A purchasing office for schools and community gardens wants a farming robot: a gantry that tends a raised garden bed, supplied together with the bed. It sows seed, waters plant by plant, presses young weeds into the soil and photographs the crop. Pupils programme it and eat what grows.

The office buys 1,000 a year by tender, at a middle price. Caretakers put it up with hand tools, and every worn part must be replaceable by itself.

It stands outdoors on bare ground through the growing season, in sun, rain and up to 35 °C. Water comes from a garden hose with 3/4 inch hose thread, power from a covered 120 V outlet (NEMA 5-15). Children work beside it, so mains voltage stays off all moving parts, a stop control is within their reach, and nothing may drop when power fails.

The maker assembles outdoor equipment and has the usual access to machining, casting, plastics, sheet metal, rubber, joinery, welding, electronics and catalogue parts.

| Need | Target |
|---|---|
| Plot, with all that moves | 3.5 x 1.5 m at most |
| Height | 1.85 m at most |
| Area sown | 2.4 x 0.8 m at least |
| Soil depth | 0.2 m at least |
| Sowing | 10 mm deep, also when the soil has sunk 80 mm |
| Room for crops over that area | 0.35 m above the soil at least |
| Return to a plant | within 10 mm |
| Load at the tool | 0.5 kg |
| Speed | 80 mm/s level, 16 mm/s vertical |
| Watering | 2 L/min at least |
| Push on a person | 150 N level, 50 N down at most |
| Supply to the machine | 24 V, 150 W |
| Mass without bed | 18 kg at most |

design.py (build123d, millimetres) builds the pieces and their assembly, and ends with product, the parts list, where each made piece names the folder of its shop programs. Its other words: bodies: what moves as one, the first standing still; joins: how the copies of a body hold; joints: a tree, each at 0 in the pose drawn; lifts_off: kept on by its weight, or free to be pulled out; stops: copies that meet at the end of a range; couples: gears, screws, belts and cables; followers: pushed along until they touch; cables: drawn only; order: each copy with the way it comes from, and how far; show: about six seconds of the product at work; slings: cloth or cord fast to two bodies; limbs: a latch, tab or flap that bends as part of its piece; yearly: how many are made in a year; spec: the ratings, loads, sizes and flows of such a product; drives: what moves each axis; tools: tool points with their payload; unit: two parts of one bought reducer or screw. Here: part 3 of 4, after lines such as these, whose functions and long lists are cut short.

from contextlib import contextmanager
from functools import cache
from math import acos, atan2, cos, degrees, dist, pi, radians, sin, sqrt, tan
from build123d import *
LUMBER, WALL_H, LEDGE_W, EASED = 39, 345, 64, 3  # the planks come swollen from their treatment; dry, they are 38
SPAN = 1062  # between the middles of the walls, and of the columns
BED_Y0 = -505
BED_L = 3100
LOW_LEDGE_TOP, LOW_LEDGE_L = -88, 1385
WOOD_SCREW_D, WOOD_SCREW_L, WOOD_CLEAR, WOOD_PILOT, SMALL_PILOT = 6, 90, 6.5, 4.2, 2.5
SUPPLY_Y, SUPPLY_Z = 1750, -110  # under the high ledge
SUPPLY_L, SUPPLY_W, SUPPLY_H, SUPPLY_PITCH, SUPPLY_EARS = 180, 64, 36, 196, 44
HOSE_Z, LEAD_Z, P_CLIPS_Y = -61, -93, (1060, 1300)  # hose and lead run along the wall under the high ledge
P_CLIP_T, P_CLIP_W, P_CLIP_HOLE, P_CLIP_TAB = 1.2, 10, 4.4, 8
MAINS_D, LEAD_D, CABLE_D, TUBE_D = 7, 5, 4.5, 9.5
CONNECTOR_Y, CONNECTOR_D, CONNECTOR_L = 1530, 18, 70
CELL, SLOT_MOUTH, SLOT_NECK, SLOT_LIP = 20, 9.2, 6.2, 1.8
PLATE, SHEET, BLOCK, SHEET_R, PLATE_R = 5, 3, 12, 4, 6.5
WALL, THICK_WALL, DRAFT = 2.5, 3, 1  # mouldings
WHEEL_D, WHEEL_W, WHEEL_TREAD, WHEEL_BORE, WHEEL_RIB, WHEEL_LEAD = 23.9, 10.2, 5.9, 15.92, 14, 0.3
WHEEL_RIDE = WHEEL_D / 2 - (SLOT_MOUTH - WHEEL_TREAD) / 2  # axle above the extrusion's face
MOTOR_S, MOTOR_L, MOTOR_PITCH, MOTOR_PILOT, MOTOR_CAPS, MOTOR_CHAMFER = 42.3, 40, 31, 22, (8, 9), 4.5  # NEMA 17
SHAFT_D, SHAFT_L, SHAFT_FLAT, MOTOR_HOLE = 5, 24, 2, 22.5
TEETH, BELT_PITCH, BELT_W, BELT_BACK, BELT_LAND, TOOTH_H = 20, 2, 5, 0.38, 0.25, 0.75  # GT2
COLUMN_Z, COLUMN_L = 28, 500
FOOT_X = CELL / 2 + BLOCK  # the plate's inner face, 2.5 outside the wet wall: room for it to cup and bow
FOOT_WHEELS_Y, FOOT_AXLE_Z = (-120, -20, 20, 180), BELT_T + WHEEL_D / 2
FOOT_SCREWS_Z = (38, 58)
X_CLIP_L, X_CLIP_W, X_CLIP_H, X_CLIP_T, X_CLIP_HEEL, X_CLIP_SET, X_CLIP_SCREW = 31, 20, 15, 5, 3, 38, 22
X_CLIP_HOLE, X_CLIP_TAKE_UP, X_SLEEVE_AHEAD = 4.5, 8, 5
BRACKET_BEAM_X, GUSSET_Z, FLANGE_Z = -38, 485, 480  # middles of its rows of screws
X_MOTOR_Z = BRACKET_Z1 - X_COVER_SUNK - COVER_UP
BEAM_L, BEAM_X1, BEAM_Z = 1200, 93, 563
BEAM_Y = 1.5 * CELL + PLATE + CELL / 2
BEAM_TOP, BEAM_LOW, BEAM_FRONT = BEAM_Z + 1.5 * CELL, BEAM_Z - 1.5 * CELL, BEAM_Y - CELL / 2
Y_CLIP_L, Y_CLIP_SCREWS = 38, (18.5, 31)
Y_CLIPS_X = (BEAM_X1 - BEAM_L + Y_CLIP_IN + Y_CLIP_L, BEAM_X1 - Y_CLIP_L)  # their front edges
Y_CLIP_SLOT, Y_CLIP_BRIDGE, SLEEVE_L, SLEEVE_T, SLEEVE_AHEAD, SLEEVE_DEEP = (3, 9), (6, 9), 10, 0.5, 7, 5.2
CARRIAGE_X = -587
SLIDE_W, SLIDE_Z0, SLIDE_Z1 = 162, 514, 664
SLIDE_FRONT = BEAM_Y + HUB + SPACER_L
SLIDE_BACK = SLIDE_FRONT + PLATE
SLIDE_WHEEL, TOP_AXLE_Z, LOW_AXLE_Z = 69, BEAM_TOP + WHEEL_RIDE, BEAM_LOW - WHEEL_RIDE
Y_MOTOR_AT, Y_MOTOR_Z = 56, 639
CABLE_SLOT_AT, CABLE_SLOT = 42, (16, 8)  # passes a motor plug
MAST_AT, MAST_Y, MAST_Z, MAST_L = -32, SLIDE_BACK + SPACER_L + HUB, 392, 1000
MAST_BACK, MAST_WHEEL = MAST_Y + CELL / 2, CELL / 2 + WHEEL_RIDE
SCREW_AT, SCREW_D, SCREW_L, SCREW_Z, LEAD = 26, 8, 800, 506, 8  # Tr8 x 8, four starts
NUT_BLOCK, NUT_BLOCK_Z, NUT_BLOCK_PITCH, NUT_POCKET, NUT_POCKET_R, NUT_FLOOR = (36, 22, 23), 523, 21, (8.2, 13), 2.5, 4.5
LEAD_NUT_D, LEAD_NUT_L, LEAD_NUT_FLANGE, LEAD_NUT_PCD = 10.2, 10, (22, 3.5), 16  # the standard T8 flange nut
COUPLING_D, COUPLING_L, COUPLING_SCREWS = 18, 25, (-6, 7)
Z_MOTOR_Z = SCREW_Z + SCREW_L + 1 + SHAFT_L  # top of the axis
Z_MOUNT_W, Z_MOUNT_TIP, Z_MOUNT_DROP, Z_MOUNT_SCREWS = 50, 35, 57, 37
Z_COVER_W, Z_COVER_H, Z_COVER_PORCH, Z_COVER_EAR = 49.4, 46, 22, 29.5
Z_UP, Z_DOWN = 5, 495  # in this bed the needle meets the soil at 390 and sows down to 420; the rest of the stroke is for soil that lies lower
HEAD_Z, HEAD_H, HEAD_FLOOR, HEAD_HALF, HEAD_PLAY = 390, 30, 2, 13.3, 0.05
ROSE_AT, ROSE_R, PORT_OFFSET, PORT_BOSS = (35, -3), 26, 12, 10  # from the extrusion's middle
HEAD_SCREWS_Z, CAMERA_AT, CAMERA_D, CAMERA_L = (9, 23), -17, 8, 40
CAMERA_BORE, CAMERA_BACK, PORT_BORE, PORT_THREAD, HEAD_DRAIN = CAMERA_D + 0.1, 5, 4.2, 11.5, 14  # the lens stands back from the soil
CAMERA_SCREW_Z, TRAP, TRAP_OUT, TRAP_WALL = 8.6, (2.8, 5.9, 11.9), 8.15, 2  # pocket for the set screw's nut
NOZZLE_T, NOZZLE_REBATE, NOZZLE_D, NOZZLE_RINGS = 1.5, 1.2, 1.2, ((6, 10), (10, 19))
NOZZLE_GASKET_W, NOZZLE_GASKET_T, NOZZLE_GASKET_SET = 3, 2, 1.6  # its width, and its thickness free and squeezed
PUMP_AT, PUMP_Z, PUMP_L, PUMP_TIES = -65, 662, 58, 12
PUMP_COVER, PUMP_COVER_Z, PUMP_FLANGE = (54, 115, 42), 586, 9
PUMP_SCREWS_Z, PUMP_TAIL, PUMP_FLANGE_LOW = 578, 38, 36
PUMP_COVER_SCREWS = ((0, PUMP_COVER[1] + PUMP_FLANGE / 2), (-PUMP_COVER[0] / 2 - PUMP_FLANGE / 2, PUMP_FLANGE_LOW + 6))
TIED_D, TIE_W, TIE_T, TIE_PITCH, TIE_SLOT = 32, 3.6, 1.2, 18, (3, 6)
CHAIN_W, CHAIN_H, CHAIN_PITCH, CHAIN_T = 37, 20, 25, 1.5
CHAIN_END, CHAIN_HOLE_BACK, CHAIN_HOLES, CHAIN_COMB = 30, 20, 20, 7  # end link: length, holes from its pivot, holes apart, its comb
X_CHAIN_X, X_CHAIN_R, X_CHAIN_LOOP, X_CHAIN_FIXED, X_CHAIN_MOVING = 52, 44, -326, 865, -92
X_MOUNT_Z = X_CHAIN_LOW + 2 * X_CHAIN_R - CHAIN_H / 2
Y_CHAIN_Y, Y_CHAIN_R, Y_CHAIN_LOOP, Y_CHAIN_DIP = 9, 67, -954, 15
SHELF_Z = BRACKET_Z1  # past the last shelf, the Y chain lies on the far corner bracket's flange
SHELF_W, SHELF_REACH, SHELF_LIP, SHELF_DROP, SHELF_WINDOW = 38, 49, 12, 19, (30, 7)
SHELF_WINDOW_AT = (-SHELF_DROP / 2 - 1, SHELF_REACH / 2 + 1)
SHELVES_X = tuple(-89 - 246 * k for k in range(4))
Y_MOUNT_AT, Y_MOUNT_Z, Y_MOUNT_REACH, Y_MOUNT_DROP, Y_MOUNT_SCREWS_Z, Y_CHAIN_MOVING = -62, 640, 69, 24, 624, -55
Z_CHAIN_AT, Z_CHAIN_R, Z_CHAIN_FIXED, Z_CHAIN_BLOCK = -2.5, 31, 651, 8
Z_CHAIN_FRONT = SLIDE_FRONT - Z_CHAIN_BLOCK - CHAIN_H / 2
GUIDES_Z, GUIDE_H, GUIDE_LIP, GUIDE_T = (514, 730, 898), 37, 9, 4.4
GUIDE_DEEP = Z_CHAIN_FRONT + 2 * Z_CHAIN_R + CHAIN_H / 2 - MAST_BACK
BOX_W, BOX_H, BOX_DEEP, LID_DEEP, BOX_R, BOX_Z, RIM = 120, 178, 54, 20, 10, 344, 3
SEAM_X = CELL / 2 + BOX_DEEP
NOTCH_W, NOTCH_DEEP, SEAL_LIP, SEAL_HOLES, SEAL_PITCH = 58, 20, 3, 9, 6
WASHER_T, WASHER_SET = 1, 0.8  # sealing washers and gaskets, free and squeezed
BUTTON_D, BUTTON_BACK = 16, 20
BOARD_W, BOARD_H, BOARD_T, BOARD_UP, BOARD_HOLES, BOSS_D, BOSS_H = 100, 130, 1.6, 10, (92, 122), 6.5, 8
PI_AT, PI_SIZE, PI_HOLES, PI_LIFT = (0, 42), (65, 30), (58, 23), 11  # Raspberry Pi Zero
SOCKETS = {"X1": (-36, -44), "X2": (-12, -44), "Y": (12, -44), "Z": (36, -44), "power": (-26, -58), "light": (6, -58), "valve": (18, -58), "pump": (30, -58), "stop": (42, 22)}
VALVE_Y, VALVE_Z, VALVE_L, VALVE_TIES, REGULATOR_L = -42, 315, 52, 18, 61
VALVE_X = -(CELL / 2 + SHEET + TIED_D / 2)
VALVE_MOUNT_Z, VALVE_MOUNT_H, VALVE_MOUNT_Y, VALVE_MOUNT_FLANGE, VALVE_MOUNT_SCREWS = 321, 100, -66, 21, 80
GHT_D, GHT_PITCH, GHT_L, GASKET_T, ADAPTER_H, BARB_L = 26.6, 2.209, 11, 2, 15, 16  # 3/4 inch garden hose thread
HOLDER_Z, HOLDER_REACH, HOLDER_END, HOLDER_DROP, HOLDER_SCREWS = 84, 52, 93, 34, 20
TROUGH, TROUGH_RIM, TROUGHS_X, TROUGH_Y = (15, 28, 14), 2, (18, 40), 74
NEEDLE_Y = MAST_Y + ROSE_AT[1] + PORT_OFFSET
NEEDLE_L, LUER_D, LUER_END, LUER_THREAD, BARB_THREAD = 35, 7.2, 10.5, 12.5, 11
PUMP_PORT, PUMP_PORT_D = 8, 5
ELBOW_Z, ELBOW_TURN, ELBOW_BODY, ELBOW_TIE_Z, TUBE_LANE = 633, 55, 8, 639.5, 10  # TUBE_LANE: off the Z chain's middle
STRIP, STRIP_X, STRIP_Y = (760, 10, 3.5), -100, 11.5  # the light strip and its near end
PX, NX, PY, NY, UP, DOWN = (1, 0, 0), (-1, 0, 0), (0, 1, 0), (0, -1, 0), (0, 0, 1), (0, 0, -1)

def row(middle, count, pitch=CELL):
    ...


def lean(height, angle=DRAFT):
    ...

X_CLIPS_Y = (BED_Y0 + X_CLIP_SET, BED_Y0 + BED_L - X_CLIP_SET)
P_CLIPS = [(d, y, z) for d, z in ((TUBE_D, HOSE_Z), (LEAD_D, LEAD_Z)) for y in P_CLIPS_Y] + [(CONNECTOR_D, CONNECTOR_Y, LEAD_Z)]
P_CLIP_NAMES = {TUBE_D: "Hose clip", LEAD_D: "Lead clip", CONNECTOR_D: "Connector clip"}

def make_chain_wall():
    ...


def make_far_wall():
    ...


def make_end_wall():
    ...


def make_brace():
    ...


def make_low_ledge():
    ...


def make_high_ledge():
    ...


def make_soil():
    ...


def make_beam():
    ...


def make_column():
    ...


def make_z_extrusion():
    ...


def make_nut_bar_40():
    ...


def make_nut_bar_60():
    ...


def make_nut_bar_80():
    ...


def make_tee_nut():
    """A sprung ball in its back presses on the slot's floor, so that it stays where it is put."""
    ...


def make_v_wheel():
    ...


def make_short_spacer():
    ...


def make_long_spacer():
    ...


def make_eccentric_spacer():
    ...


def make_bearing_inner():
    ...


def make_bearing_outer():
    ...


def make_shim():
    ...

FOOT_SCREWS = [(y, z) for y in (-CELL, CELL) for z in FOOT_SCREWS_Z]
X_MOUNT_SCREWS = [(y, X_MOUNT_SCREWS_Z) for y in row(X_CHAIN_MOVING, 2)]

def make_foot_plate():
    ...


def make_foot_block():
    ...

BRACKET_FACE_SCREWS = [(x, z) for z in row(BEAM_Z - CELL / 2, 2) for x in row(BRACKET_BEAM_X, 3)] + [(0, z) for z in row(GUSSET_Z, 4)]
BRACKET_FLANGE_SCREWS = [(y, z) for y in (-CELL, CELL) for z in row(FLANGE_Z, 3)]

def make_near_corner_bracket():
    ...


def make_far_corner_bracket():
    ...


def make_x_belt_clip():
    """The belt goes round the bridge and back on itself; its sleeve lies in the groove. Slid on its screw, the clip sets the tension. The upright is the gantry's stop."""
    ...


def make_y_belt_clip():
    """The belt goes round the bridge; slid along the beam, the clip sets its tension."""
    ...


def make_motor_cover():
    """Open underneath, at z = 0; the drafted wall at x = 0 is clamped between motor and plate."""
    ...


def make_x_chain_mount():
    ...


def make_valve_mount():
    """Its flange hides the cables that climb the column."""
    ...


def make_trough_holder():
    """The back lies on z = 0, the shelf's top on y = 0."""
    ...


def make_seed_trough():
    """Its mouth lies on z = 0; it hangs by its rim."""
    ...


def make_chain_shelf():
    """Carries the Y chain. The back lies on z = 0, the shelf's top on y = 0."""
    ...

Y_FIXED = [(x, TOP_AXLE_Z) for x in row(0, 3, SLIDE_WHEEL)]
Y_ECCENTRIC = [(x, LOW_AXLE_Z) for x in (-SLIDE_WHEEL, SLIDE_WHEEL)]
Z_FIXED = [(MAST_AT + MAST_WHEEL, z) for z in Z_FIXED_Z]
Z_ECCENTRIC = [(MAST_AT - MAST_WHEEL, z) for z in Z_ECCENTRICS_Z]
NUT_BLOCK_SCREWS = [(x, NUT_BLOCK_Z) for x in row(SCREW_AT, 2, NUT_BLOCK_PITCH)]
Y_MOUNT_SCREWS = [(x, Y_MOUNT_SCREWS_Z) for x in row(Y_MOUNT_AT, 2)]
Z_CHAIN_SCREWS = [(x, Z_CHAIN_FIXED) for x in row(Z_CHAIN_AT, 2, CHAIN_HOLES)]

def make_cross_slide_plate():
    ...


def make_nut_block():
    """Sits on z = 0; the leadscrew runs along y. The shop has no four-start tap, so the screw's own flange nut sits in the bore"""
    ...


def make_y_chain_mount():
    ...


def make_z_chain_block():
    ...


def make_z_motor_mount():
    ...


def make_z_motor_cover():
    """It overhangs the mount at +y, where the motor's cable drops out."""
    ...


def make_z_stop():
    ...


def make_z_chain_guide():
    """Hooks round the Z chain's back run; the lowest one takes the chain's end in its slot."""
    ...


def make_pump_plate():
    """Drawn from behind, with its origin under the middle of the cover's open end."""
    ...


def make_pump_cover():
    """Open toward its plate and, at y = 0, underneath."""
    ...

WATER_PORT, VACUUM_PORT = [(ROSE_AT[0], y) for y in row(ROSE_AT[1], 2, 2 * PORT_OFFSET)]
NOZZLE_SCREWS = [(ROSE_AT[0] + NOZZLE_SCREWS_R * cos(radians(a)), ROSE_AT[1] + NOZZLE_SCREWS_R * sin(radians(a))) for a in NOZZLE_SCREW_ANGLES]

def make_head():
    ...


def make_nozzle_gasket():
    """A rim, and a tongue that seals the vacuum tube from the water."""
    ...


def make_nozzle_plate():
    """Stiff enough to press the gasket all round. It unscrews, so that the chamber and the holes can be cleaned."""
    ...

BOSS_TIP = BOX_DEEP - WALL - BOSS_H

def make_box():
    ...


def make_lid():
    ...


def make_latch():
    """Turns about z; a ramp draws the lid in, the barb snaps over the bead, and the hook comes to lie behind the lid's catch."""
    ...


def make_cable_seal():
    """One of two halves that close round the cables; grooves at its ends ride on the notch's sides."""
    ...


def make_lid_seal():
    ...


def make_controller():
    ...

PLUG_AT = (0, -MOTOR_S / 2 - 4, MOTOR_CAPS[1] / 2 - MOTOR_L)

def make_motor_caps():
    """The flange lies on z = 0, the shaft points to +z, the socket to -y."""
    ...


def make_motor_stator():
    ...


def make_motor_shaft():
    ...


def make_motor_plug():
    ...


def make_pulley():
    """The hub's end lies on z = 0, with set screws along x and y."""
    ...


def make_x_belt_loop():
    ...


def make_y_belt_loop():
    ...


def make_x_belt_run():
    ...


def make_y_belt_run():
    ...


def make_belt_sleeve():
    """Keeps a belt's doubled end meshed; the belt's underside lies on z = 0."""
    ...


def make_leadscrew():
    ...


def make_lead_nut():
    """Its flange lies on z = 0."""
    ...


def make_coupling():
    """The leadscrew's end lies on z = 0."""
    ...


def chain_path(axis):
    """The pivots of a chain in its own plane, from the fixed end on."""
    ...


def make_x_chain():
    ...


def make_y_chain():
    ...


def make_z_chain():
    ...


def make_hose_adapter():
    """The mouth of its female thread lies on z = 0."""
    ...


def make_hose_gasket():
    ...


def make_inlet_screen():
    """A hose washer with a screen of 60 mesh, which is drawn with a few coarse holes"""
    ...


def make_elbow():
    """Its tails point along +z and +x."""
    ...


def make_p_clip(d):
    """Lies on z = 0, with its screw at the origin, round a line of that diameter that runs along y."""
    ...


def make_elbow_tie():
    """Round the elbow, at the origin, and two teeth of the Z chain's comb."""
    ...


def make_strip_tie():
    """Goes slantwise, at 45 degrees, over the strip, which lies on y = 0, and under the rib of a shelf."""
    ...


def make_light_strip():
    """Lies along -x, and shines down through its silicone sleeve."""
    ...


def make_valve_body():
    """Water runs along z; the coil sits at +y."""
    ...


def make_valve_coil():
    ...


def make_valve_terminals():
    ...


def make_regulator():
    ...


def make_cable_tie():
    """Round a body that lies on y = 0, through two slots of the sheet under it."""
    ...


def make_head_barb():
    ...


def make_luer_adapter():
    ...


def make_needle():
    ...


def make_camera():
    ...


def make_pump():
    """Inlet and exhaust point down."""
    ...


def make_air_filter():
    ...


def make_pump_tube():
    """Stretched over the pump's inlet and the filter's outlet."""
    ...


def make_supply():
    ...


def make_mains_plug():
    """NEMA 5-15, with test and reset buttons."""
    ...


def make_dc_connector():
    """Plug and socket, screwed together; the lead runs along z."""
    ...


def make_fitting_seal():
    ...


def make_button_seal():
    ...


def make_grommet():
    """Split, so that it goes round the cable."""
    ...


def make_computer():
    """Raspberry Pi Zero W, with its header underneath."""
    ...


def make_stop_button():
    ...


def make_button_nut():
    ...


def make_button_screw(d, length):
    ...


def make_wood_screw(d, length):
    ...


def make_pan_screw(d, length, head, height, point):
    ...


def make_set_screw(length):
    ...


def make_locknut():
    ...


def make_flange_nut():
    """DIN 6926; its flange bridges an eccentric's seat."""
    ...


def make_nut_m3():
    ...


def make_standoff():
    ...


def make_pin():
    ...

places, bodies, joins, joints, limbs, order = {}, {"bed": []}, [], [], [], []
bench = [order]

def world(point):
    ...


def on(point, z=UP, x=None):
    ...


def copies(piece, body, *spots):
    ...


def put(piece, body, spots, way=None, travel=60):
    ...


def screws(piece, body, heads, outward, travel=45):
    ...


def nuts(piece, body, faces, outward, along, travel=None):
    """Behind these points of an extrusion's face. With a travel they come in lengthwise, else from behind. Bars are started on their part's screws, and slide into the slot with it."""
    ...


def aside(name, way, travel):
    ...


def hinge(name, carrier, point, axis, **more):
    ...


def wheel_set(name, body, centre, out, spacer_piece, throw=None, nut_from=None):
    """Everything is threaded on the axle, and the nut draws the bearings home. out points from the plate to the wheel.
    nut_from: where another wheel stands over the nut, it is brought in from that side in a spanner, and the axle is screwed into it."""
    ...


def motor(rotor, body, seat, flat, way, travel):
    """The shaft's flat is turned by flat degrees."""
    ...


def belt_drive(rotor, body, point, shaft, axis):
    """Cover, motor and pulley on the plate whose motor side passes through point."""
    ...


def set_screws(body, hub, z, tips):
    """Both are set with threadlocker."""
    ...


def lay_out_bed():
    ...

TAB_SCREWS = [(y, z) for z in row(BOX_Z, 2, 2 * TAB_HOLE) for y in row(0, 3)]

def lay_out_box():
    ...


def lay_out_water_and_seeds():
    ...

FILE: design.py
def lay_out_leg(hand):
    """The leg slides onto the beam by the bars of its corner bracket."""
    g, x, out, side = "gantry", 0 if hand > 0 else -SPAN, (hand, 0, 0), "near" if hand > 0 else "far"
    face = x + hand * CELL / 2
    with aside(side + " leg", out, 180):
        put("Column", g, on((x, 0, COLUMN_Z), UP, PY))
        if hand > 0:
            nuts("Tee nut", g, [(face, y, z) for y, z in TAB_SCREWS], PX, UP, COLUMN_L)
            nuts("Tee nut", g, [(-face, 0, z) for z in row(VALVE_MOUNT_Z, 2, VALVE_MOUNT_SCREWS)] + [(-face, y, HOLDER_Z - HOLDER_SCREWS) for y in (-CELL, CELL)], NX, UP, COLUMN_L)
        with aside(side + " foot", DOWN, 80):
            put("Foot plate", g, on((x + min(hand * FOOT_X, hand * (FOOT_X + PLATE)), 0, 0), PX))
            screws("Screw M5x22", g, [(x + hand * (FOOT_X + PLATE), y, z) for y, z in FOOT_SCREWS], out)
            put("Foot block", g, on((min(face, face + hand * BLOCK), 0, 0), PX), (-hand, 0, 0), 25)
            nuts("Nut bar 40", g, [(face, y, sum(FOOT_SCREWS_Z) / 2) for y in (-CELL, CELL)], out, UP)
        for k, y in enumerate(FOOT_WHEELS_Y, 1):
            wheel_set(f"{side} wheel {k}", g, (x, y, FOOT_AXLE_Z), (-hand, 0, 0), "Long spacer")
        with aside(side + " corner", UP, 90):
            put(side.capitalize() + " corner bracket", g, on((x, 0, 0)))
            nuts("Nut bar 80", g, [(x, 1.5 * CELL, GUSSET_Z)], PY, UP)
            screws("Screw M5x10", g, [(x, BEAM_FRONT, z) for z in row(GUSSET_Z, 4)], PY)
            nuts("Nut bar 60", g, [(face, y, FLANGE_Z) for y in (-CELL, CELL)], out, DOWN, 70)
            screws("Screw M5x10", g, [(face + hand * PLATE, y, z) for y, z in BRACKET_FLANGE_SCREWS], out)
            nuts("Nut bar 60", g, [(x + hand * BRACKET_BEAM_X, BEAM_FRONT, z) for z in row(BEAM_Z - CELL / 2, 2)], NY, PX)
            screws("Screw M5x10", g, [(x + hand * across, BEAM_FRONT - PLATE, z) for across, z in BRACKET_FACE_SCREWS if across], NY)
            belt_drive(side + " X rotor", g, (face + hand * PLATE, 0, X_MOTOR_Z), (-hand, 0, 0), PX)  # before the column's end stands beside the motor's lower screws
        if hand > 0:
            put("X chain mount", g, on((FOOT_X + PLATE, X_CHAIN_MOVING, X_MOUNT_Z - SHEET)), PX)
            screws("Screw M5x8", g, [(FOOT_X + PLATE + SHEET, y, z) for y, z in X_MOUNT_SCREWS], PX)
            lay_out_box()
            lay_out_water_and_seeds()


def lay_out_portal():
    """Beam and legs are joined on the bench, set to the bed's width, and stood on the walls as one."""
    g = "gantry"
    with aside("portal", UP, 200):
        put("Beam", g, on((BEAM_X1 - BEAM_L, BEAM_Y, BEAM_Z), PX, UP))
        for k, x in enumerate(SHELVES_X[::-1], 1):
            with aside(f"shelf {k}", PX, BEAM_X1 - x + SHELF_W):
                put("Chain shelf", g, on((x, BEAM_FRONT, SHELF_Z), NY))
                screws("Screw M5x8", g, [(hole, BEAM_FRONT - THICK_WALL, BEAM_Z) for hole in row(x, 2)], NY, 60)
                nuts("Nut bar 40", g, [(x, BEAM_FRONT, BEAM_Z)], NY, PX)
        lay_out_leg(1)
        lay_out_leg(-1)


def slide_point(at, y, z):
    return (CARRIAGE_X + at, y, z)


def lay_out_z_axis():
    z, mast = "z axis", lambda y, height: slide_point(MAST_AT, y, height)
    top_stop, side = SLIDE_Z1 + Z_DOWN + CELL / 2, MAST_AT + CELL / 2
    with aside("z axis", UP, 320):
        put("Z extrusion", z, on(mast(MAST_Y, MAST_Z)))
        plate = on(slide_point(PUMP_AT, MAST_BACK, PUMP_COVER_Z), PY, NX)
        with aside("pump plate", DOWN, 330):
            put("Pump plate", z, plate)
            screws("Screw M5x8", z, [mast(MAST_BACK + SHEET, h) for h in row(PUMP_SCREWS_Z, 4)], PY)
            nuts("Nut bar 80", z, [mast(MAST_BACK, PUMP_SCREWS_Z)], PY, UP)
        for k, (guide, way) in enumerate(zip(GUIDES_Z, (DOWN, UP, UP)), 1):
            with aside(f"guide {k}", way, 160 if way == DOWN else MAST_Z + MAST_L - guide + GUIDE_H):
                put("Z chain guide", z, on(mast(MAST_BACK, guide), PY))
                screws("Screw M5x10", z, [mast(MAST_BACK + GUIDE_T, h) for h in row(guide, 2)], PY)
                nuts("Nut bar 40", z, [mast(MAST_BACK, guide)], PY, UP)
        nuts("Tee nut", z, [mast(MAST_BACK - CELL, top_stop)], NY, UP, 240)
        put("Z stop", z, on(mast(MAST_BACK - CELL, top_stop), NY), NY)
        screws("Screw M5x10", z, [mast(MAST_BACK - CELL - PLATE, top_stop)], NY)
        with aside("motor mount", UP, 130):
            put("Z motor mount", z, on(slide_point(side, MAST_Y, Z_MOTOR_Z), DOWN))
            screws("Screw M5x10", z, [slide_point(side + PLATE, MAST_Y, h) for h in row(Z_MOTOR_Z - Z_MOUNT_SCREWS, 2)], PX)
            nuts("Nut bar 40", z, [slide_point(side, MAST_Y, Z_MOTOR_Z - Z_MOUNT_SCREWS)], PX, UP)
        seat = on(slide_point(SCREW_AT, MAST_Y, Z_MOTOR_Z), DOWN)
        motor("Z rotor", z, seat, 0, UP, 40)
        put("Screw M3x8", z, [seat * Pos(x, y, PLATE) for x in row(0, 2, MOTOR_PITCH) for y in row(0, 2, MOTOR_PITCH)], DOWN, 20)
        put("Z motor cover", z, on(slide_point(SCREW_AT, MAST_Y, Z_MOTOR_Z)), UP)
        screws("Screw M3x6", z, [slide_point(x, MAST_Y, Z_MOTOR_Z + WALL) for x in row(SCREW_AT, 2, 2 * Z_COVER_EAR)], UP, 70)
        hub = on(slide_point(SCREW_AT, MAST_Y, SCREW_Z + SCREW_L))
        put("Coupling", "Z rotor", hub, DOWN, 20)
        set_screws("Z rotor", hub, COUPLING_SCREWS[1], (SHAFT_FLAT, SHAFT_D / 2))
        put("Leadscrew", "Z rotor", on(slide_point(SCREW_AT, MAST_Y, SCREW_Z)), DOWN, 20)
        set_screws("Z rotor", hub, COUPLING_SCREWS[0], (SCREW_D / 2, SCREW_D / 2))
        hinge("Z rotor", z, slide_point(SCREW_AT, MAST_Y, Z_MOTOR_Z), UP)
        pump = put("Pump", z, on(slide_point(PUMP_AT, PUMP_Y, PUMP_Z)), PY)
        for h in row(PUMP_Z, 2, 2 * PUMP_TIES):
            tie = put("Cable tie", z, on(slide_point(PUMP_AT, MAST_BACK + SHEET, h)), "tied")
            joins.extend([[tie, pump, "tie"], [tie, "Pump plate-1", "tie"]])
        inlet = on(slide_point(PUMP_AT, PUMP_Y, PUMP_Z - PUMP_L / 2), DOWN)
        tube = put("Pump tube", z, inlet * Pos(0, 0, 1), DOWN, 15)
        joins.extend([[tube, pump, "press"], [put("Air filter", z, inlet * Pos(0, 0, PUMP_PORT + 1), DOWN, 15), tube, "press"]])
        put("Pump cover", z, plate * Pos(0, 0, SHEET), PY)
        put("Screw M3x6", z, [plate * Pos(x, y, SHEET + WALL) for x, y in PUMP_COVER_SCREWS], PY, 60)
    low_stop = SLIDE_Z0 - Z_UP - CELL / 2
    nuts("Tee nut", z, [mast(MAST_BACK - CELL, low_stop)], NY, DOWN, 120)
    put("Z stop", z, on(mast(MAST_BACK - CELL, low_stop), NY), NY)
    screws("Screw M5x10", z, [mast(MAST_BACK - CELL - PLATE, low_stop)], NY)
    for out in (NY, PY):
        nuts("Tee nut", z, [mast(MAST_Y + out[1] * CELL / 2, HEAD_Z + h) for h in HEAD_SCREWS_Z], out, DOWN, 35)
    with aside("head", DOWN, 50):
        put("Head", z, HEAD)
        put("Nozzle gasket", z, HEAD * Pos(0, 0, NOZZLE_T + (NOZZLE_GASKET_SET - NOZZLE_GASKET_T) / 2), DOWN, 10)
        put("Nozzle plate", z, HEAD, DOWN, 10)
        put("Pan screw 2.9x9.5", z, [HEAD * Pos(x, y) * Rot(180, 0, 0) for x, y in NOZZLE_SCREWS], DOWN, 15)
        under = HEAD * Pos(*VACUUM_PORT) * Rot(180, 0, 0)
        for piece, port, way in (*[("Head barb", HEAD * Pos(*at, HEAD_H), UP) for at in (WATER_PORT, VACUUM_PORT)], ("Luer adapter", under, DOWN)):
            put("Fitting seal", z, port * Pos(0, 0, (WASHER_SET - WASHER_T) / 2), way, 10)
            put(piece, z, port * Pos(0, 0, WASHER_SET), way, 15)
        put("Needle", z, under * Pos(0, 0, WASHER_SET), DOWN, 15)
        put("Camera", z, HEAD * Pos(CAMERA_AT, 0, CAMERA_BACK), UP, 40)
        put("Nut M3", z, HEAD * Location(Plane((CAMERA_AT - TRAP_OUT + lean(TRAP[2], DRAFT / 2), 0, CAMERA_SCREW_Z), x_dir=UP, z_dir=PX)), DOWN, 16)
        put("Set screw M3x6", z, HEAD * Location(Plane((CAMERA_AT - CAMERA_D / 2 - 6, 0, CAMERA_SCREW_Z), z_dir=NX)), NX, 10)
    for out in (NY, PY):
        screws("Screw M5x8", z, [mast(MAST_Y + out[1] * (HEAD_HALF - lean(h - 4, DRAFT / 2)), HEAD_Z + h) for h in HEAD_SCREWS_Z], out)


PUMP_Y, HEAD = MAST_BACK + SHEET + TIED_D / 2, on(slide_point(MAST_AT, MAST_Y, HEAD_Z))
ELBOW_AT, ELBOW_WAY = (Z_CHAIN_AT + TUBE_LANE, Z_CHAIN_FRONT, ELBOW_Z), Vector(PX).rotate(Axis.Z, ELBOW_TURN)


def lay_out_cross_slide():
    c = "cross-slide"
    with aside("cross-slide", NX, 640):
        put("Cross-slide plate", c, on(slide_point(0, SLIDE_BACK, 0), NY))
        put("Grommet", c, on(slide_point(CABLE_SLOT_AT, SLIDE_BACK, TOP_AXLE_Z), NY), NY, 15)
        with aside("nut block", PY, 60):
            put("Nut block", c, on(slide_point(SCREW_AT, SLIDE_BACK, NUT_BLOCK_Z), PY))
            seat = on(slide_point(SCREW_AT, MAST_Y, NUT_BLOCK_Z + NUT_BLOCK[1] / 2))
            put("Lead nut", c, seat, UP, 20)
            put("Screw M3x12", c, [seat * Pos(0, y, LEAD_NUT_FLANGE[1]) for y in row(0, 2, LEAD_NUT_PCD)], UP, 20)
        put("Locknut M5", c, [on(slide_point(x, SLIDE_BACK + NUT_FLOOR, z), PY, UP) for x, z in NUT_BLOCK_SCREWS], PY, 25)
        screws("Screw M5x16", c, [slide_point(x, SLIDE_FRONT, z) for x, z in NUT_BLOCK_SCREWS], NY)
        for k, (x, z) in enumerate(Y_FIXED + Y_ECCENTRIC, 1):
            fixed = (x, z) in Y_FIXED
            wheel_set(f"Y wheel {k}", c, slide_point(x, BEAM_Y, z), NY, "Short spacer" if fixed else "Eccentric spacer", None if fixed else PX)
        for k, (x, z) in enumerate(Z_FIXED + Z_ECCENTRIC, 1):
            fixed, covered = (x, z) in Z_FIXED, (x, z) in Z_ECCENTRIC[:2]
            wheel_set(f"Z wheel {k}", c, slide_point(x, MAST_Y, z), PY, "Short spacer" if fixed else "Eccentric spacer", None if fixed else UP, PX if covered else None)
        belt_drive("Y rotor", c, slide_point(Y_MOTOR_AT, SLIDE_BACK, Y_MOTOR_Z), NY, NY)
        put("Y chain mount", c, on(slide_point(Y_MOUNT_AT, SLIDE_FRONT, Y_MOUNT_Z), DOWN, NY), NY)
        screws("Screw M5x8", c, [slide_point(x, SLIDE_FRONT - SHEET, z) for x, z in Y_MOUNT_SCREWS], NY, 80)
        lay_out_z_axis()
        put("Z chain block", c, on(slide_point(Z_CHAIN_AT, SLIDE_FRONT, Z_CHAIN_FIXED), NY), NY)
        put("Z chain", c, on(slide_point(Z_CHAIN_AT, 0, 0), PX, DOWN), "threaded")
        screws("Screw M5x16", c, [slide_point(x, SLIDE_FRONT - Z_CHAIN_BLOCK - CHAIN_T, z) for x, z in Z_CHAIN_SCREWS], NY)
        across = row(Z_CHAIN_AT, 2, CHAIN_HOLES)
        bolts = copies("Screw M5x16", "z axis", *[on(slide_point(x, MAST_BACK + GUIDE_DEEP - CHAIN_T, GUIDES_Z[0]), NY) for x in across])
        bench[-1].append({"put": bolts, "path": [[0, -16.5, 0], [0, 0, -60]]})  # heads inside, clear of the water tube
        put("Locknut M5", "z axis", [on(slide_point(x, MAST_BACK + GUIDE_DEEP + GUIDE_T, GUIDES_Z[0]), PY) for x in across], PY, 15)
        elbow = put("Elbow", c, on(slide_point(*ELBOW_AT), UP, -ELBOW_WAY), NY, 30)
        tie = put("Elbow tie", c, on(slide_point(*ELBOW_AT[:2], ELBOW_TIE_Z)), "tied")
        joins.extend([[tie, elbow, "tie"], [tie, "Z chain-1", "tie"]])


def bolt_chain(body, points):
    """An end link onto the top of its mount."""
    screws("Screw M5x12", body, [Vector(p) + Vector(0, 0, CHAIN_T) for p in points], UP)
    put("Locknut M5", body, [on(Vector(p) - Vector(0, 0, SHEET), DOWN) for p in points], DOWN, 20)


def crimp(belt, body, spot):
    sleeve = copies("Belt sleeve", body, spot)
    bench[-1].append({"put": sleeve, "along": belt})
    joins.append([*sleeve, belt, "crimp"])


def lay_out_belts_and_chains():
    """Each belt is fed over its pulley while its ends are free; then they go round the clips, are crimped, and are drawn tight."""
    g = "gantry"
    for x in (0, -SPAN):
        ends = list(zip(X_CLIPS_Y, (PY, NY)))
        put("X belt loop", g, on((x, 0, X_MOTOR_Z), PX), "threaded")
        put("X belt clip", "bed", [on((x, y, 0), UP, inward) for y, inward in ends], UP, 20)
        belt = put("X belt run", "bed", on((x, BED_Y0 + BED_L / 2, 0), UP, PY), "threaded")
        for y, inward in ends:
            crimp(belt, "bed", on((x, y + inward[1] * X_SLEEVE_AHEAD, SLEEVE_T), UP, inward))
        screws("Pan screw 4.2x32", "bed", [(x, y - inward[1] * X_CLIP_SCREW, X_CLIP_T) for y, inward in ends], UP)
    put("Y belt loop", "cross-slide", on(slide_point(Y_MOTOR_AT, BEAM_Y, Y_MOTOR_Z), NY), "threaded")
    ends = [(x, way, [x - way[0] * back for back in Y_CLIP_SCREWS]) for x, way in zip(Y_CLIPS_X, (PX, NX))]
    for x, inward, holes in ends:
        nuts("Tee nut", g, [(hole, BEAM_Y, BEAM_TOP) for hole in holes], UP, -Vector(inward), 45)
        put("Y belt clip", g, on((x, BEAM_Y, BEAM_TOP), UP, inward), UP)
    belt = put("Y belt run", g, on((sum(Y_CLIPS_X) / 2, BEAM_Y, BEAM_TOP)), "threaded")
    for x, inward, holes in ends:
        crimp(belt, g, on((x + inward[0] * SLEEVE_AHEAD, BEAM_Y, BEAM_TOP - SLEEVE_DEEP), UP, inward))
        screws("Screw M5x8", g, [(hole, BEAM_Y, BEAM_TOP + SHEET) for hole in holes], UP)
    strip = put("Light strip", g, on((STRIP_X, STRIP_Y, STRIP_Z)), "threaded")
    for k, x in enumerate(SHELVES_X[::-1], 1):
        tie = put("Strip tie", g, on((x - SHELF_W / 2 + WALL / 2, STRIP_Y, STRIP_Z), (1, -1, 0), (1, 1, 0)), "tied")
        joins.extend([[tie, strip, "tie"], [tie, f"Chain shelf-{k}", "tie"]])
    put("Y chain", g, on((0, Y_CHAIN_Y, 0), NY), "threaded")
    across = row(Y_CHAIN_Y, 2, CHAIN_HOLES)
    screws("Screw M5x12", g, [(SHELVES_X[0], y, SHELF_Z + CHAIN_T) for y in across], UP)
    put("Locknut M5", g, [on((SHELVES_X[0], y, SHELF_Z - THICK_WALL - lean(SHELF_REACH - THICK_WALL - BEAM_FRONT + y + 4, DRAFT / 2)), DOWN) for y in across], DOWN, 20)
    bolt_chain("cross-slide", [slide_point(Y_CHAIN_MOVING, y, Y_MOUNT_Z) for y in across])
    put("X chain", "bed", on((X_CHAIN_X, 0, 0), PX), "threaded")
    across = row(X_CHAIN_X, 2, CHAIN_HOLES)
    screws("Pan screw 4.2x16", "bed", [(x, X_CHAIN_FIXED, LOW_LEDGE_TOP + CHAIN_T) for x in across], UP)
    bolt_chain(g, [(x, X_CHAIN_MOVING, X_MOUNT_Z) for x in across])
    for d, y, z in P_CLIPS:
        screw_z = z - d / 2 - P_CLIP_TAB
        clip = put(P_CLIP_NAMES[d], "bed", on((LUMBER / 2, y, screw_z), PX, UP), PX, 20)
        if d == CONNECTOR_D:
            joins.append([put("DC connector", "bed", on(CONNECTOR, PY), NY, 50), clip, "clamp"])
        screws("Pan screw 4.2x16", "bed", [(LUMBER / 2 + 2 * P_CLIP_T, y, screw_z)], PX)
    inlet = put("Hose adapter", "bed", on(INLET, NY), UP)
    joins.append([put("Inlet screen", "bed", on(INLET, NY) * Pos(0, 0, GHT_L - 0.3), PY, 20), inlet, "press"])  # the garden hose squeezes it
    put("Mains plug", "bed", on(MAINS, PY), UP)


STRIP_Z = SHELF_Z + SHELF_WINDOW_AT[0] - SHELF_WINDOW[1] / 2
CONNECTOR = (LUMBER / 2 + P_CLIP_T + CONNECTOR_D / 2, CONNECTOR_Y, LEAD_Z)
INLET, MAINS = (60, 1615, 15 - WALL_H), (50, 2560, 18 - WALL_H)
lay_out_bed()
lay_out_portal()
lay_out_cross_slide()
lay_out_belts_and_chains()


# ---------------------------------------------------------------- cables and tubes
def cable(d, finish, *stretches):
    """stretches: (body, points); the way through each point follows its neighbours, unless three more numbers give it."""
    spots = [(body, Vector(p[:3]), p[3:]) for body, points in stretches for p in map(tuple, points)]
    through = []
    for k, (body, p, given) in enumerate(spots):
        legs = [leg for leg in (p - spots[max(k - 1, 0)][1], spots[min(k + 1, len(spots) - 1)][1] - p) if leg.length]
        long = max(legs, key=lambda leg: leg.length)
        way = Vector(given) if given else long if long.length > 3 * min(leg.length for leg in legs) else sum((leg.normalized() for leg in legs), Vector())
        through.append([body, world(p), [round(v, 3) for v in way.normalized()]])
    return {"d": d, "finish": finish, "through": through}


def in_chain(axis, across):
    """The way through a chain, so far off its middle: all but the last stretch, and the last."""
    path = chain_path(axis)
    bends = [b for a, b, c in zip(path, path[1:], path[2:]) if (b - a).get_angle(c - b) > 1]
    points = [path[0] + Vector(CHAIN_END, 0), path[0], *bends, path[-1], path[-1] + Vector(CHAIN_END, 0)]
    place = {"X": lambda p: (X_CHAIN_X + across, p.X, p.Y), "Y": lambda p: (p.X, Y_CHAIN_Y + across, p.Y), "Z": lambda p: slide_point(Z_CHAIN_AT + across, p.Y, -p.X)}[axis]
    fixed, moving = {"X": ("bed", "gantry"), "Y": ("gantry", "cross-slide"), "Z": ("cross-slide", "z axis")}[axis]
    return [(fixed, [place(p) for p in points[:-2]]), (moving, [place(p) for p in points[-2:]])]


def hank(socket, k):
    """From a socket on the controller through hole k of the seal, and twice round the coil of spare length under the box."""
    hole, out, floor = row(0, SEAL_HOLES, SEAL_PITCH)[k], SEAM_X - NOTCH_DEEP / 2, BOX_Z - BOX_H / 2
    y, z = socket[0], BOX_Z + BOARD_UP + socket[1]
    points = [(SEAM_X - BOSS_TIP + BOARD_T + (PI_LIFT + 6 if socket[1] > 0 else 11), y, z), (out - 4, y, z - 6), (out, hole, floor + 12), (out, hole, floor - 8)]
    x, low = 13.5 + 4.6 * k, (48, 70, 42, 92, 60, 105, 78, 125, 140)[k]
    back, front = (-34, -64 - k) if k < 4 else (22 - 4 * k, -52 - 2 * k)
    points.append(((x + out) / 2, (hole + back) / 2, floor - 40))
    for near, far, bottom, top in ((back, front, low, floor - 22), (back - k // 4 * 4, front + k // 4 * 4, low + 24, None)):
        r = (near - far) / 2
        points += [(x, near, 180)] * (bottom + r < 150) + [(x, near, bottom + r), (x, near - r, bottom), (x, far, bottom + r)]
        if top:
            points += [(x, far, top - r), (x, near - r, top)]
    return points


def up_the_column(x, y):
    return [(x + 3, y - 4, 232), (x, y, 275), (x, y, 440)]


def to_y_chain(k, x, y, across, socket):
    return [("gantry", hank(socket, k) + up_the_column(x, y) + [(x - 2, y + 4, 520), (-16, -22 + across / 3, 566), (-46, across + 4, 584)]), *in_chain("Y", across)]


def slide_points(*points, body="cross-slide"):
    return (body, [(*slide_point(*p[:3]), *p[3:]) for p in points])


def z_points(*points):
    return slide_points(*points, body="z axis")


def to_z_chain(y, across):
    """Straight from the Y chain's comb, which holds it, into the Z chain's open end link."""
    (fixed, points), moving = in_chain("Z", across)
    return [slide_points((Z_CHAIN_AT + across - 16, y + 4, 650), (Z_CHAIN_AT + across - 3, y / 2 + 22, 656)), (fixed, points[1:]), moving]


def to_elbow():
    """The water tube through the Y chain, and down in one easy curve onto the elbow's level tail."""
    fixed, (moving, points) = in_chain("Y", -10.5)
    tail = [(*(Vector(ELBOW_AT) + ELBOW_WAY * -out), *ELBOW_WAY) for out in (ELBOW_BODY + BARB_L, ELBOW_BODY)]
    return [fixed, (moving, points[:1]), slide_points((-46, -1.5, 647.5, 1, 0, -0.05), (-24, 3.8, 640.3, 1, 0.5, -0.62), *tail)]


def through_shelves(y, sag):
    windows = [x - SHELF_W / 2 for x in SHELVES_X]
    height = SHELF_Z - SHELF_DROP / 2 - 1
    return [p for x in windows for p in ((x + 30, y, height), (x - 8, y, height), (x - 112, y, height - sag))]

def in_clips(d, z):
    return [(LUMBER / 2 + P_CLIP_T + d / 2, y, z, *NY) for y in (*P_CLIPS_Y[::-1], X_CHAIN_FIXED + 80)]


def spare_cord(turns=3, r=110):
    """Coiled on the ground."""
    return [(MAINS[0] + r - r * cos(k * pi / 2), MAINS[1] - 300 + r * sin(k * pi / 2), MAINS_D * (0.5 + k / 4) - WALL_H) for k in range(4 * turns + 1)]


PLUG_BACK, PLUG_DOWN = THICK_WALL - PLUG_AT[2], 2 - PLUG_AT[1]
X_PLUG, X_PLUG_Z, SUPPLY_X = CELL / 2 + PLATE + PLUG_BACK, X_MOTOR_Z - PLUG_DOWN, (LUMBER + SUPPLY_H) / 2
BLACK, MILKY = "black rubber", "#dfe8ee plastic"
ROSE_X, BARB_TOP = MAST_AT + ROSE_AT[0], HEAD_Z + HEAD_H + WASHER_SET + 4

# The supply is earthed by its three-core cord and has its own mains fuse. The cord is 3 m long, so that its plug reaches a covered outlet.
# Rails: 24 V, 6.25 A from the supply, by the DC lead through its connector, the X chain and a 4 A fuse; 5 V, 3 A from the controller's converter
# for its processor, the computer and, by USB, the camera; a switched 24 V with a 2 A fuse for the outputs.
# Each of the four motors has a TMC2226 of its own and a four-core cable: near X direct, far X through the chain shelves,
# Y through the Y chain, Z through the Y and Z chains. There are no encoders; the drivers sense a stall.
# X and Y get 1.3 A a phase. Z gets 0.72 A upward and 0.15 A downward, so that it stalls at 25 N, before 39 N would lift a leg off its wall.
# Valve (0.3 A), pump (0.4 A) and light strip (0.5 A) each have a switched output.
# The stop button switches the drivers off and drops two relays, as a power cut does: one cuts the outputs, the other shorts the Z motor's coils, which brakes the leadscrew.
# The box's seal grips each cable. They are tied to the chains' combs; those ties are not drawn
cables = [
    cable(MAINS_D, BLACK, ("bed", [(SUPPLY_X, SUPPLY_Y + SUPPLY_L / 2 + 12, SUPPLY_Z, *PY), (42, SUPPLY_Y + 220, -225), (MAINS[0], SUPPLY_Y + 360, MAINS_D / 2 - WALL_H, *PY), *spare_cord(),
                                   (MAINS[0], MAINS[1] - 88, MAINS[2], *PY)])),
    cable(LEAD_D, BLACK, ("bed", [(SUPPLY_X, SUPPLY_Y - SUPPLY_L / 2 - 12, SUPPLY_Z, *NY), *[(CONNECTOR[0], y, CONNECTOR[2], *NY) for y in row(CONNECTOR_Y, 2, -CONNECTOR_L)], *in_clips(LEAD_D, LEAD_Z)]),
          *in_chain("X", -9), ("gantry", [(43, -62, 16), (48, -52, 60)] + hank(SOCKETS["power"], 8)[::-1][1:])),
    cable(TUBE_D, MILKY, ("bed", [(INLET[0], INLET[1] - ADAPTER_H - 3, INLET[2], *NY), (INLET[0], INLET[1] - 40, INLET[2], *NY), (46, 1410, -150), *in_clips(TUBE_D, HOSE_Z),
                                  (42.5, 910, -69.5, 1, -0.7, -0.5)]),
          in_chain("X", 8)[0], ("gantry", [(60, -102, 10, *PY), (60, -71, 41, *UP), (24, -92, 135), (-14, -66, 195), (VALVE_X, VALVE_Y, 238), (VALVE_X, VALVE_Y, VALVE_Z - VALVE_L / 2 - ADAPTER_H - 3)])),
    cable(TUBE_D, MILKY, ("gantry", [(VALVE_X, VALVE_Y, VALVE_Z + VALVE_L / 2 + REGULATOR_L + ADAPTER_H + 3), (VALVE_X, VALVE_Y, 455), (-24, -32, 520), (-32, -18, 562), (-54, -4, 582)]), *to_elbow()),
    cable(TUBE_D, MILKY, *in_chain("Z", TUBE_LANE),
          z_points((6, 92, 486), (ROSE_X + 1, 66, 462), (ROSE_X, MAST_Y + WATER_PORT[1], 440), (ROSE_X, MAST_Y + WATER_PORT[1], BARB_TOP))),
    cable(TUBE_D, MILKY, z_points((PUMP_AT, PUMP_Y, 591), (PUMP_AT, PUMP_Y, 568), (-52, 106, 516), (-14, 98, 472), (ROSE_X, NEEDLE_Y + 1, 442), (ROSE_X, NEEDLE_Y, BARB_TOP))),
    cable(CABLE_D, BLACK, ("gantry", hank(SOCKETS["X1"], 0) + up_the_column(4, -36) + [(16, -37, 460), (36, -20, 480), (X_PLUG, -2, 504), (X_PLUG, 0, X_PLUG_Z)])),
    cable(CABLE_D, BLACK, ("gantry", hank(SOCKETS["X2"], 1) + up_the_column(-3, -42) + [(-8, -38, 510), (-36, -12, 548)] + through_shelves(1, 17)
                           + [(-SPAN + 50, -22, 520), (-SPAN, -37, 499), (-SPAN - 36, -24, 493), (-SPAN - X_PLUG, -2, 504), (-SPAN - X_PLUG, 0, X_PLUG_Z)])),
    cable(CABLE_D, BLACK, *to_y_chain(2, 4, -42, 13, SOCKETS["Y"]),
          slide_points((-22, 27, 638), (14, 30, 616), (36, 38, 605), (CABLE_SLOT_AT, 52, TOP_AXLE_Z), (CABLE_SLOT_AT, 66, TOP_AXLE_Z), (52, 86, 597, 0.4, 1, 0), (Y_MOTOR_AT, SLIDE_BACK + PLUG_BACK, Y_MOTOR_Z - PLUG_DOWN, *UP))),
    cable(CABLE_D, BLACK, *to_y_chain(3, -3, -48, -2, SOCKETS["Z"]), *to_z_chain(7, 1),
          z_points((-1.5, 100.5, 488, *DOWN), (-17, 97, 473, *NX), (MAST_AT, 93, 488, *UP), (MAST_AT, 93, 530), (MAST_AT, 93, 1200), (-8, 108, 1275),
                   (SCREW_AT, MAST_Y + 41.5, 1325, *UP), (SCREW_AT, MAST_Y + 41.5, 1352, *UP), (SCREW_AT, MAST_Y + PLUG_DOWN, Z_MOTOR_Z - PLUG_AT[2], *NY))),
    cable(CABLE_D, BLACK, *to_y_chain(4, 4, -48, 3, SOCKETS["pump"]), *to_z_chain(12, -4),
          z_points((-13, 106, 486), (-27, 116, 484), (-43, 118, 520), (-50, 116, 580), (-50, 116, 680), (-56, 110, 694), (PUMP_AT, PUMP_Y, PUMP_Z + PUMP_L / 2 + 1))),
    cable(CABLE_D, BLACK, *to_y_chain(5, -3, -54, 8, (PI_AT[0] + 9, PI_AT[1] - 20)), *to_z_chain(17, -9),
          z_points((-17, 96, 486), (-38, 89, 464), (MAST_AT + CAMERA_AT, MAST_Y, HEAD_Z + CAMERA_BACK + CAMERA_L, *DOWN))),
    cable(CABLE_D, BLACK, ("gantry", hank(SOCKETS["valve"], 6) + [(8, -52, 215), (-20, -30, 240), (VALVE_X, VALVE_Y + 37, 262), (VALVE_X, VALVE_Y + 38, VALVE_Z - 34)])),
    cable(CABLE_D, BLACK, ("gantry", hank(SOCKETS["light"], 7) + up_the_column(-3, -35)[:2] + [(-3, -35, 420)])),
    cable(CABLE_D, "white plastic", ("gantry", [(-3, -35, 420), (0, -36, 505), (-6, -34, 536), (-24, -12, 549), (-48, 6, 558), (-78, STRIP_Y, STRIP_Z + STRIP[2] / 2, *NX),
                                                (STRIP_X, STRIP_Y, STRIP_Z + STRIP[2] / 2, *NX)])),  # the strip's own lead
    cable(3, "red plastic", ("gantry", [(SEAM_X - BOSS_TIP + BOARD_T + 11, SOCKETS["stop"][0], BOX_Z + BOARD_UP + SOCKETS["stop"][1]), (47, 36, 380), (48, 12, 386), (SEAM_X - BUTTON_BACK, 0, 400), (SEAM_X - BUTTON_BACK, 0, BOX_Z + BOX_H / 2 - 24)])),
]

if __name__ == "__main__":
    assembly = Compound(children=[
        *[place * make_chain_wall() for place in places["Chain wall"]],  # Chain wall
        *[place * make_end_wall() for place in places["End wall"]],  # End wall
        *[place * make_brace() for place in places["Brace"]],  # Brace
        *[place * make_far_wall() for place in places["Far wall"]],  # Far wall
        *[place * make_wood_screw(WOOD_SCREW_D, WOOD_SCREW_L) for place in places["Wood screw 6x90"]],  # Wood screw 6x90
        *[place * make_low_ledge() for place in places["Low ledge"]],  # Low ledge
        *[place * make_high_ledge() for place in places["High ledge"]],  # High ledge
        *[place * make_supply() for place in places["Supply"]],  # Supply
        *[place * make_pan_screw(4.2, 16, 8, 3.1, 3.4) for place in places["Pan screw 4.2x16"]],  # Pan screw 4.2x16
        *[place * make_soil() for place in places["Soil"]],  # Soil
        *[place * make_x_belt_clip() for place in places["X belt clip"]],  # X belt clip
        *[place * make_x_belt_run() for place in places["X belt run"]],  # X belt run
        *[place * make_pan_screw(4.2, 32, 8, 3.1, 3.4) for place in places["Pan screw 4.2x32"]],  # Pan screw 4.2x32
        *[place * make_column() for place in places["Column"]],  # Column
        *[place * make_nut_bar_40() for place in places["Nut bar 40"]],  # Nut bar 40
        *[place * make_tee_nut() for place in places["Tee nut"]],  # Tee nut
        *[place * make_nut_bar_80() for place in places["Nut bar 80"]],  # Nut bar 80
        *[place * make_foot_block() for place in places["Foot block"]],  # Foot block
        *[place * make_foot_plate() for place in places["Foot plate"]],  # Foot plate
        *[place * make_button_screw(5, 22) for place in places["Screw M5x22"]],  # Screw M5x22
        *[place * make_long_spacer() for place in places["Long spacer"]],  # Long spacer
        *[place * make_v_wheel() for place in places["V-wheel"]],  # V-wheel
        *[place * make_bearing_outer() for place in places["Bearing outer ring"]],  # Bearing outer ring
        *[place * make_bearing_inner() for place in places["Bearing inner ring"]],  # Bearing inner ring
        *[place * make_shim() for place in places["Shim"]],  # Shim
        *[place * make_button_screw(5, 40) for place in places["Screw M5x40"]],  # Screw M5x40
        *[place * make_locknut() for place in places["Locknut M5"]],  # Locknut M5
        *[place * make_flange_nut() for place in places["Flange nut M5"]],  # Flange nut M5
        *[place * make_near_corner_bracket() for place in places["Near corner bracket"]],  # Near corner bracket
        *[place * make_button_screw(5, 10) for place in places["Screw M5x10"]],  # Screw M5x10
        *[place * make_motor_caps() for place in places["Motor end caps"]],  # Motor end caps
        *[place * make_motor_stator() for place in places["Motor stator"]],  # Motor stator
        *[place * make_motor_shaft() for place in places["Motor shaft"]],  # Motor shaft
        *[place * make_motor_plug() for place in places["Motor plug"]],  # Motor plug
        *[place * make_motor_cover() for place in places["Motor cover"]],  # Motor cover
        *[place * make_button_screw(3, 12) for place in places["Screw M3x12"]],  # Screw M3x12
        *[place * make_pulley() for place in places["Pulley"]],  # Pulley
        *[place * make_set_screw(5) for place in places["Set screw M3x5"]],  # Set screw M3x5
        *[place * make_x_chain_mount() for place in places["X chain mount"]],  # X chain mount
        *[place * make_button_screw(5, 8) for place in places["Screw M5x8"]],  # Screw M5x8
        *[place * make_box() for place in places["Box"]],  # Box
        *[place * make_controller() for place in places["Controller"]],  # Controller
        *[place * make_standoff() for place in places["Standoff M2.5x11"]],  # Standoff M2.5x11
        *[place * make_pan_screw(2.5, 5, 5, 2.1, 0.3) for place in places["Screw M2.5x5"]],  # Screw M2.5x5
        *[place * make_computer() for place in places["Computer"]],  # Computer
        *[place * make_pan_screw(2.9, 9.5, 5.5, 2.4, 2.3) for place in places["Pan screw 2.9x9.5"]],  # Pan screw 2.9x9.5
        *[place * make_button_seal() for place in places["Button seal"]],  # Button seal
        *[place * make_stop_button() for place in places["Stop button"]],  # Stop button
        *[place * make_button_nut() for place in places["Button nut"]],  # Button nut
        *[place * make_cable_seal() for place in places["Cable seal"]],  # Cable seal
        *[place * make_lid() for place in places["Lid"]],  # Lid
        *[place * make_lid_seal() for place in places["Lid seal"]],  # Lid seal
        *[place * make_pin() for place in places["Pin"]],  # Pin
        *[place * make_latch() for place in places["Latch"]],  # Latch
        *[place * make_valve_mount() for place in places["Valve mount"]],  # Valve mount
        *[place * make_valve_body() for place in places["Valve body"]],  # Valve body
        *[place * make_valve_coil() for place in places["Valve coil"]],  # Valve coil
        *[place * make_valve_terminals() for place in places["Valve terminals"]],  # Valve terminals
        *[place * make_hose_gasket() for place in places["Hose gasket"]],  # Hose gasket
        *[place * make_hose_adapter() for place in places["Hose adapter"]],  # Hose adapter
        *[place * make_regulator() for place in places["Regulator"]],  # Regulator
        *[place * make_cable_tie() for place in places["Cable tie"]],  # Cable tie
        *[place * make_trough_holder() for place in places["Trough holder"]],  # Trough holder
        *[place * make_seed_trough() for place in places["Seed trough"]],  # Seed trough
        *[place * make_far_corner_bracket() for place in places["Far corner bracket"]],  # Far corner bracket
        *[place * make_beam() for place in places["Beam"]],  # Beam
        *[place * make_nut_bar_60() for place in places["Nut bar 60"]],  # Nut bar 60
        *[place * make_chain_shelf() for place in places["Chain shelf"]],  # Chain shelf
        *[place * make_cross_slide_plate() for place in places["Cross-slide plate"]],  # Cross-slide plate
        *[place * make_grommet() for place in places["Grommet"]],  # Grommet
        *[place * make_nut_block() for place in places["Nut block"]],  # Nut block
        *[place * make_lead_nut() for place in places["Lead nut"]],  # Lead nut
        *[place * make_button_screw(5, 16) for place in places["Screw M5x16"]],  # Screw M5x16
        *[place * make_short_spacer() for place in places["Short spacer"]],  # Short spacer
        *[place * make_button_screw(5, 30) for place in places["Screw M5x30"]],  # Screw M5x30
        *[place * make_eccentric_spacer() for place in places["Eccentric spacer"]],  # Eccentric spacer
        *[place * make_y_chain_mount() for place in places["Y chain mount"]],  # Y chain mount
        *[place * make_z_extrusion() for place in places["Z extrusion"]],  # Z extrusion
        *[place * make_z_stop() for place in places["Z stop"]],  # Z stop
        *[place * make_z_motor_mount() for place in places["Z motor mount"]],  # Z motor mount
        *[place * make_button_screw(3, 8) for place in places["Screw M3x8"]],  # Screw M3x8
        *[place * make_z_motor_cover() for place in places["Z motor cover"]],  # Z motor cover
        *[place * make_button_screw(3, 6) for place in places["Screw M3x6"]],  # Screw M3x6
        *[place * make_coupling() for place in places["Coupling"]],  # Coupling
        *[place * make_leadscrew() for place in places["Leadscrew"]],  # Leadscrew
        *[place * make_z_chain_guide() for place in places["Z chain guide"]],  # Z chain guide
        *[place * make_pump_plate() for place in places["Pump plate"]],  # Pump plate
        *[place * make_pump() for place in places["Pump"]],  # Pump
        *[place * make_pump_tube() for place in places["Pump tube"]],  # Pump tube
        *[place * make_air_filter() for place in places["Air filter"]],  # Air filter
        *[place * make_pump_cover() for place in places["Pump cover"]],  # Pump cover
        *[place * make_head() for place in places["Head"]],  # Head
        *[place * make_nozzle_gasket() for place in places["Nozzle gasket"]],  # Nozzle gasket
        *[place * make_nozzle_plate() for place in places["Nozzle plate"]],  # Nozzle plate
        *[place * make_fitting_seal() for place in places["Fitting seal"]],  # Fitting seal
        *[place * make_head_barb() for place in places["Head barb"]],  # Head barb
        *[place * make_luer_adapter() for place in places["Luer adapter"]],  # Luer adapter
        *[place * make_needle() for place in places["Needle"]],  # Needle
        *[place * make_camera() for place in places["Camera"]],  # Camera
        *[place * make_nut_m3() for place in places["Nut M3"]],  # Nut M3
        *[place * make_set_screw(6) for place in places["Set screw M3x6"]],  # Set screw M3x6
        *[place * make_z_chain_block() for place in places["Z chain block"]],  # Z chain block
        *[place * make_z_chain() for place in places["Z chain"]],  # Z chain
        *[place * make_button_screw(5, 12) for place in places["Screw M5x12"]],  # Screw M5x12
        *[place * make_x_belt_loop() for place in places["X belt loop"]],  # X belt loop
        *[place * make_y_belt_loop() for place in places["Y belt loop"]],  # Y belt loop
        *[place * make_y_belt_clip() for place in places["Y belt clip"]],  # Y belt clip
        *[place * make_y_belt_run() for place in places["Y belt run"]],  # Y belt run
        *[place * make_belt_sleeve() for place in places["Belt sleeve"]],  # Belt sleeve
        *[place * make_y_chain() for place in places["Y chain"]],  # Y chain
        *[place * make_x_chain() for place in places["X chain"]],  # X chain
        *[place * make_elbow() for place in places["Elbow"]],  # Elbow
        *[place * make_elbow_tie() for place in places["Elbow tie"]],  # Elbow tie
        *[place * make_light_strip() for place in places["Light strip"]],  # Light strip
        *[place * make_strip_tie() for place in places["Strip tie"]],  # Strip tie
        *[place * make_p_clip(TUBE_D) for place in places["Hose clip"]],  # Hose clip
        *[place * make_p_clip(LEAD_D) for place in places["Lead clip"]],  # Lead clip
        *[place * make_p_clip(CONNECTOR_D) for place in places["Connector clip"]],  # Connector clip
        *[place * make_dc_connector() for place in places["DC connector"]],  # DC connector
        *[place * make_inlet_screen() for place in places["Inlet screen"]],  # Inlet screen
        *[place * make_mains_plug() for place in places["Mains plug"]],  # Mains plug
    ])


def made(folder, material, finish):
    return {"folder": folder, "material": material, "finish": finish}


def bought(name, material, finish, grams, **more):
    return {"bought": name, "material": material, "finish": finish, "grams": grams, **more}


def standard(name):
    return {"bought": name, "finish": "stainless steel"}


def thread(male, d, pitch, start, end):
    return {"male": male, "d": d, "pitch": pitch, "from": list(start), "to": list(end)}


def cross_threads(z, radius, bore):
    return [thread(False, 3, 0.5, (x * bore, y * bore, z), (x * radius, y * radius, z)) for x, y, _ in (PX, PY)]


def hose_thread(male, z0, z1):
    return thread(male, GHT_D, GHT_PITCH, (0, 0, z0), (0, 0, z1))


EXTRUDED, PLATED, BENT, TIMBER, SILVER, GREY, WOOD = "aluminium 6063-T6", "aluminium 6061-T6", "aluminium 5052-H32", "pine", "anodised aluminium", "#b4c1cb plastic", "#eeac7c pressure-treated pine"
MOTOR, VALVE, CHAIN = "NEMA 17 stepper motor with plug socket, 42 x 40, 1.3 A, 0.4 N m", "water solenoid valve 24 V 7 W, normally closed, 3/4 inch hose threads", "cable chain 17 x 34, pitch 25, R28, with snap-open bars and end links"
X_BELT, Y_BELT = [f"timing belt GT2, 5 wide, open, {length} long" for length in (4200, 1300)]
LEAD_SCREW = "rolled lead screw Tr8 x 8, four starts, 800 long, with its acetal flange nut"
X_STOP = WHEEL_D / 2
Y_STOP = SLIDE_WHEEL + sqrt((WHEEL_D / 2) ** 2 - (WHEEL_RIDE - SHEET) ** 2)
X_RANGE = [round(X_CLIPS_Y[0] + X_STOP - FOOT_WHEELS_Y[0]), round(X_CLIPS_Y[1] - X_STOP - FOOT_WHEELS_Y[-1])]
Y_RANGE = [round(Y_CLIPS_X[0] + Y_STOP - CARRIAGE_X, 1), round(Y_CLIPS_X[1] - Y_STOP - CARRIAGE_X, 1)]
BELT_RATIO = 360 / (TEETH * BELT_PITCH)
OVER_TROUGH = -CELL / 2 - TROUGHS_X[1] - CARRIAGE_X - ROSE_X
NEEDLE_Z = HEAD_Z - WASHER_SET - NEEDLE_L
NOZZLE_AT = Vector(MAST_AT + ROSE_AT[0], MAST_Y + ROSE_AT[1]) + Vector(NOZZLE_RINGS[0][1], 0).rotate(Axis.Z, 45)

product = {
    "name": "Trackless gardening gantry",
    "yearly": 1000,
    "pieces": {
        "Chain wall": made("chain_wall", TIMBER, WOOD), "Far wall": made("far_wall", TIMBER, WOOD), "End wall": made("end_wall", TIMBER, WOOD),
        "Brace": made("brace", TIMBER, WOOD), "Low ledge": made("low_ledge", TIMBER, WOOD), "High ledge": made("high_ledge", TIMBER, WOOD),
        "Beam": made("beam", EXTRUDED, SILVER), "Column": made("column", EXTRUDED, SILVER), "Z extrusion": made("z_extrusion", EXTRUDED, SILVER),
        **{f"Nut bar {length}": made(f"nut_bar_{length}", EXTRUDED, "aluminium") for length in (40, 60, 80)},
        "V-wheel": made("v_wheel", "PC", "#55595e plastic"),
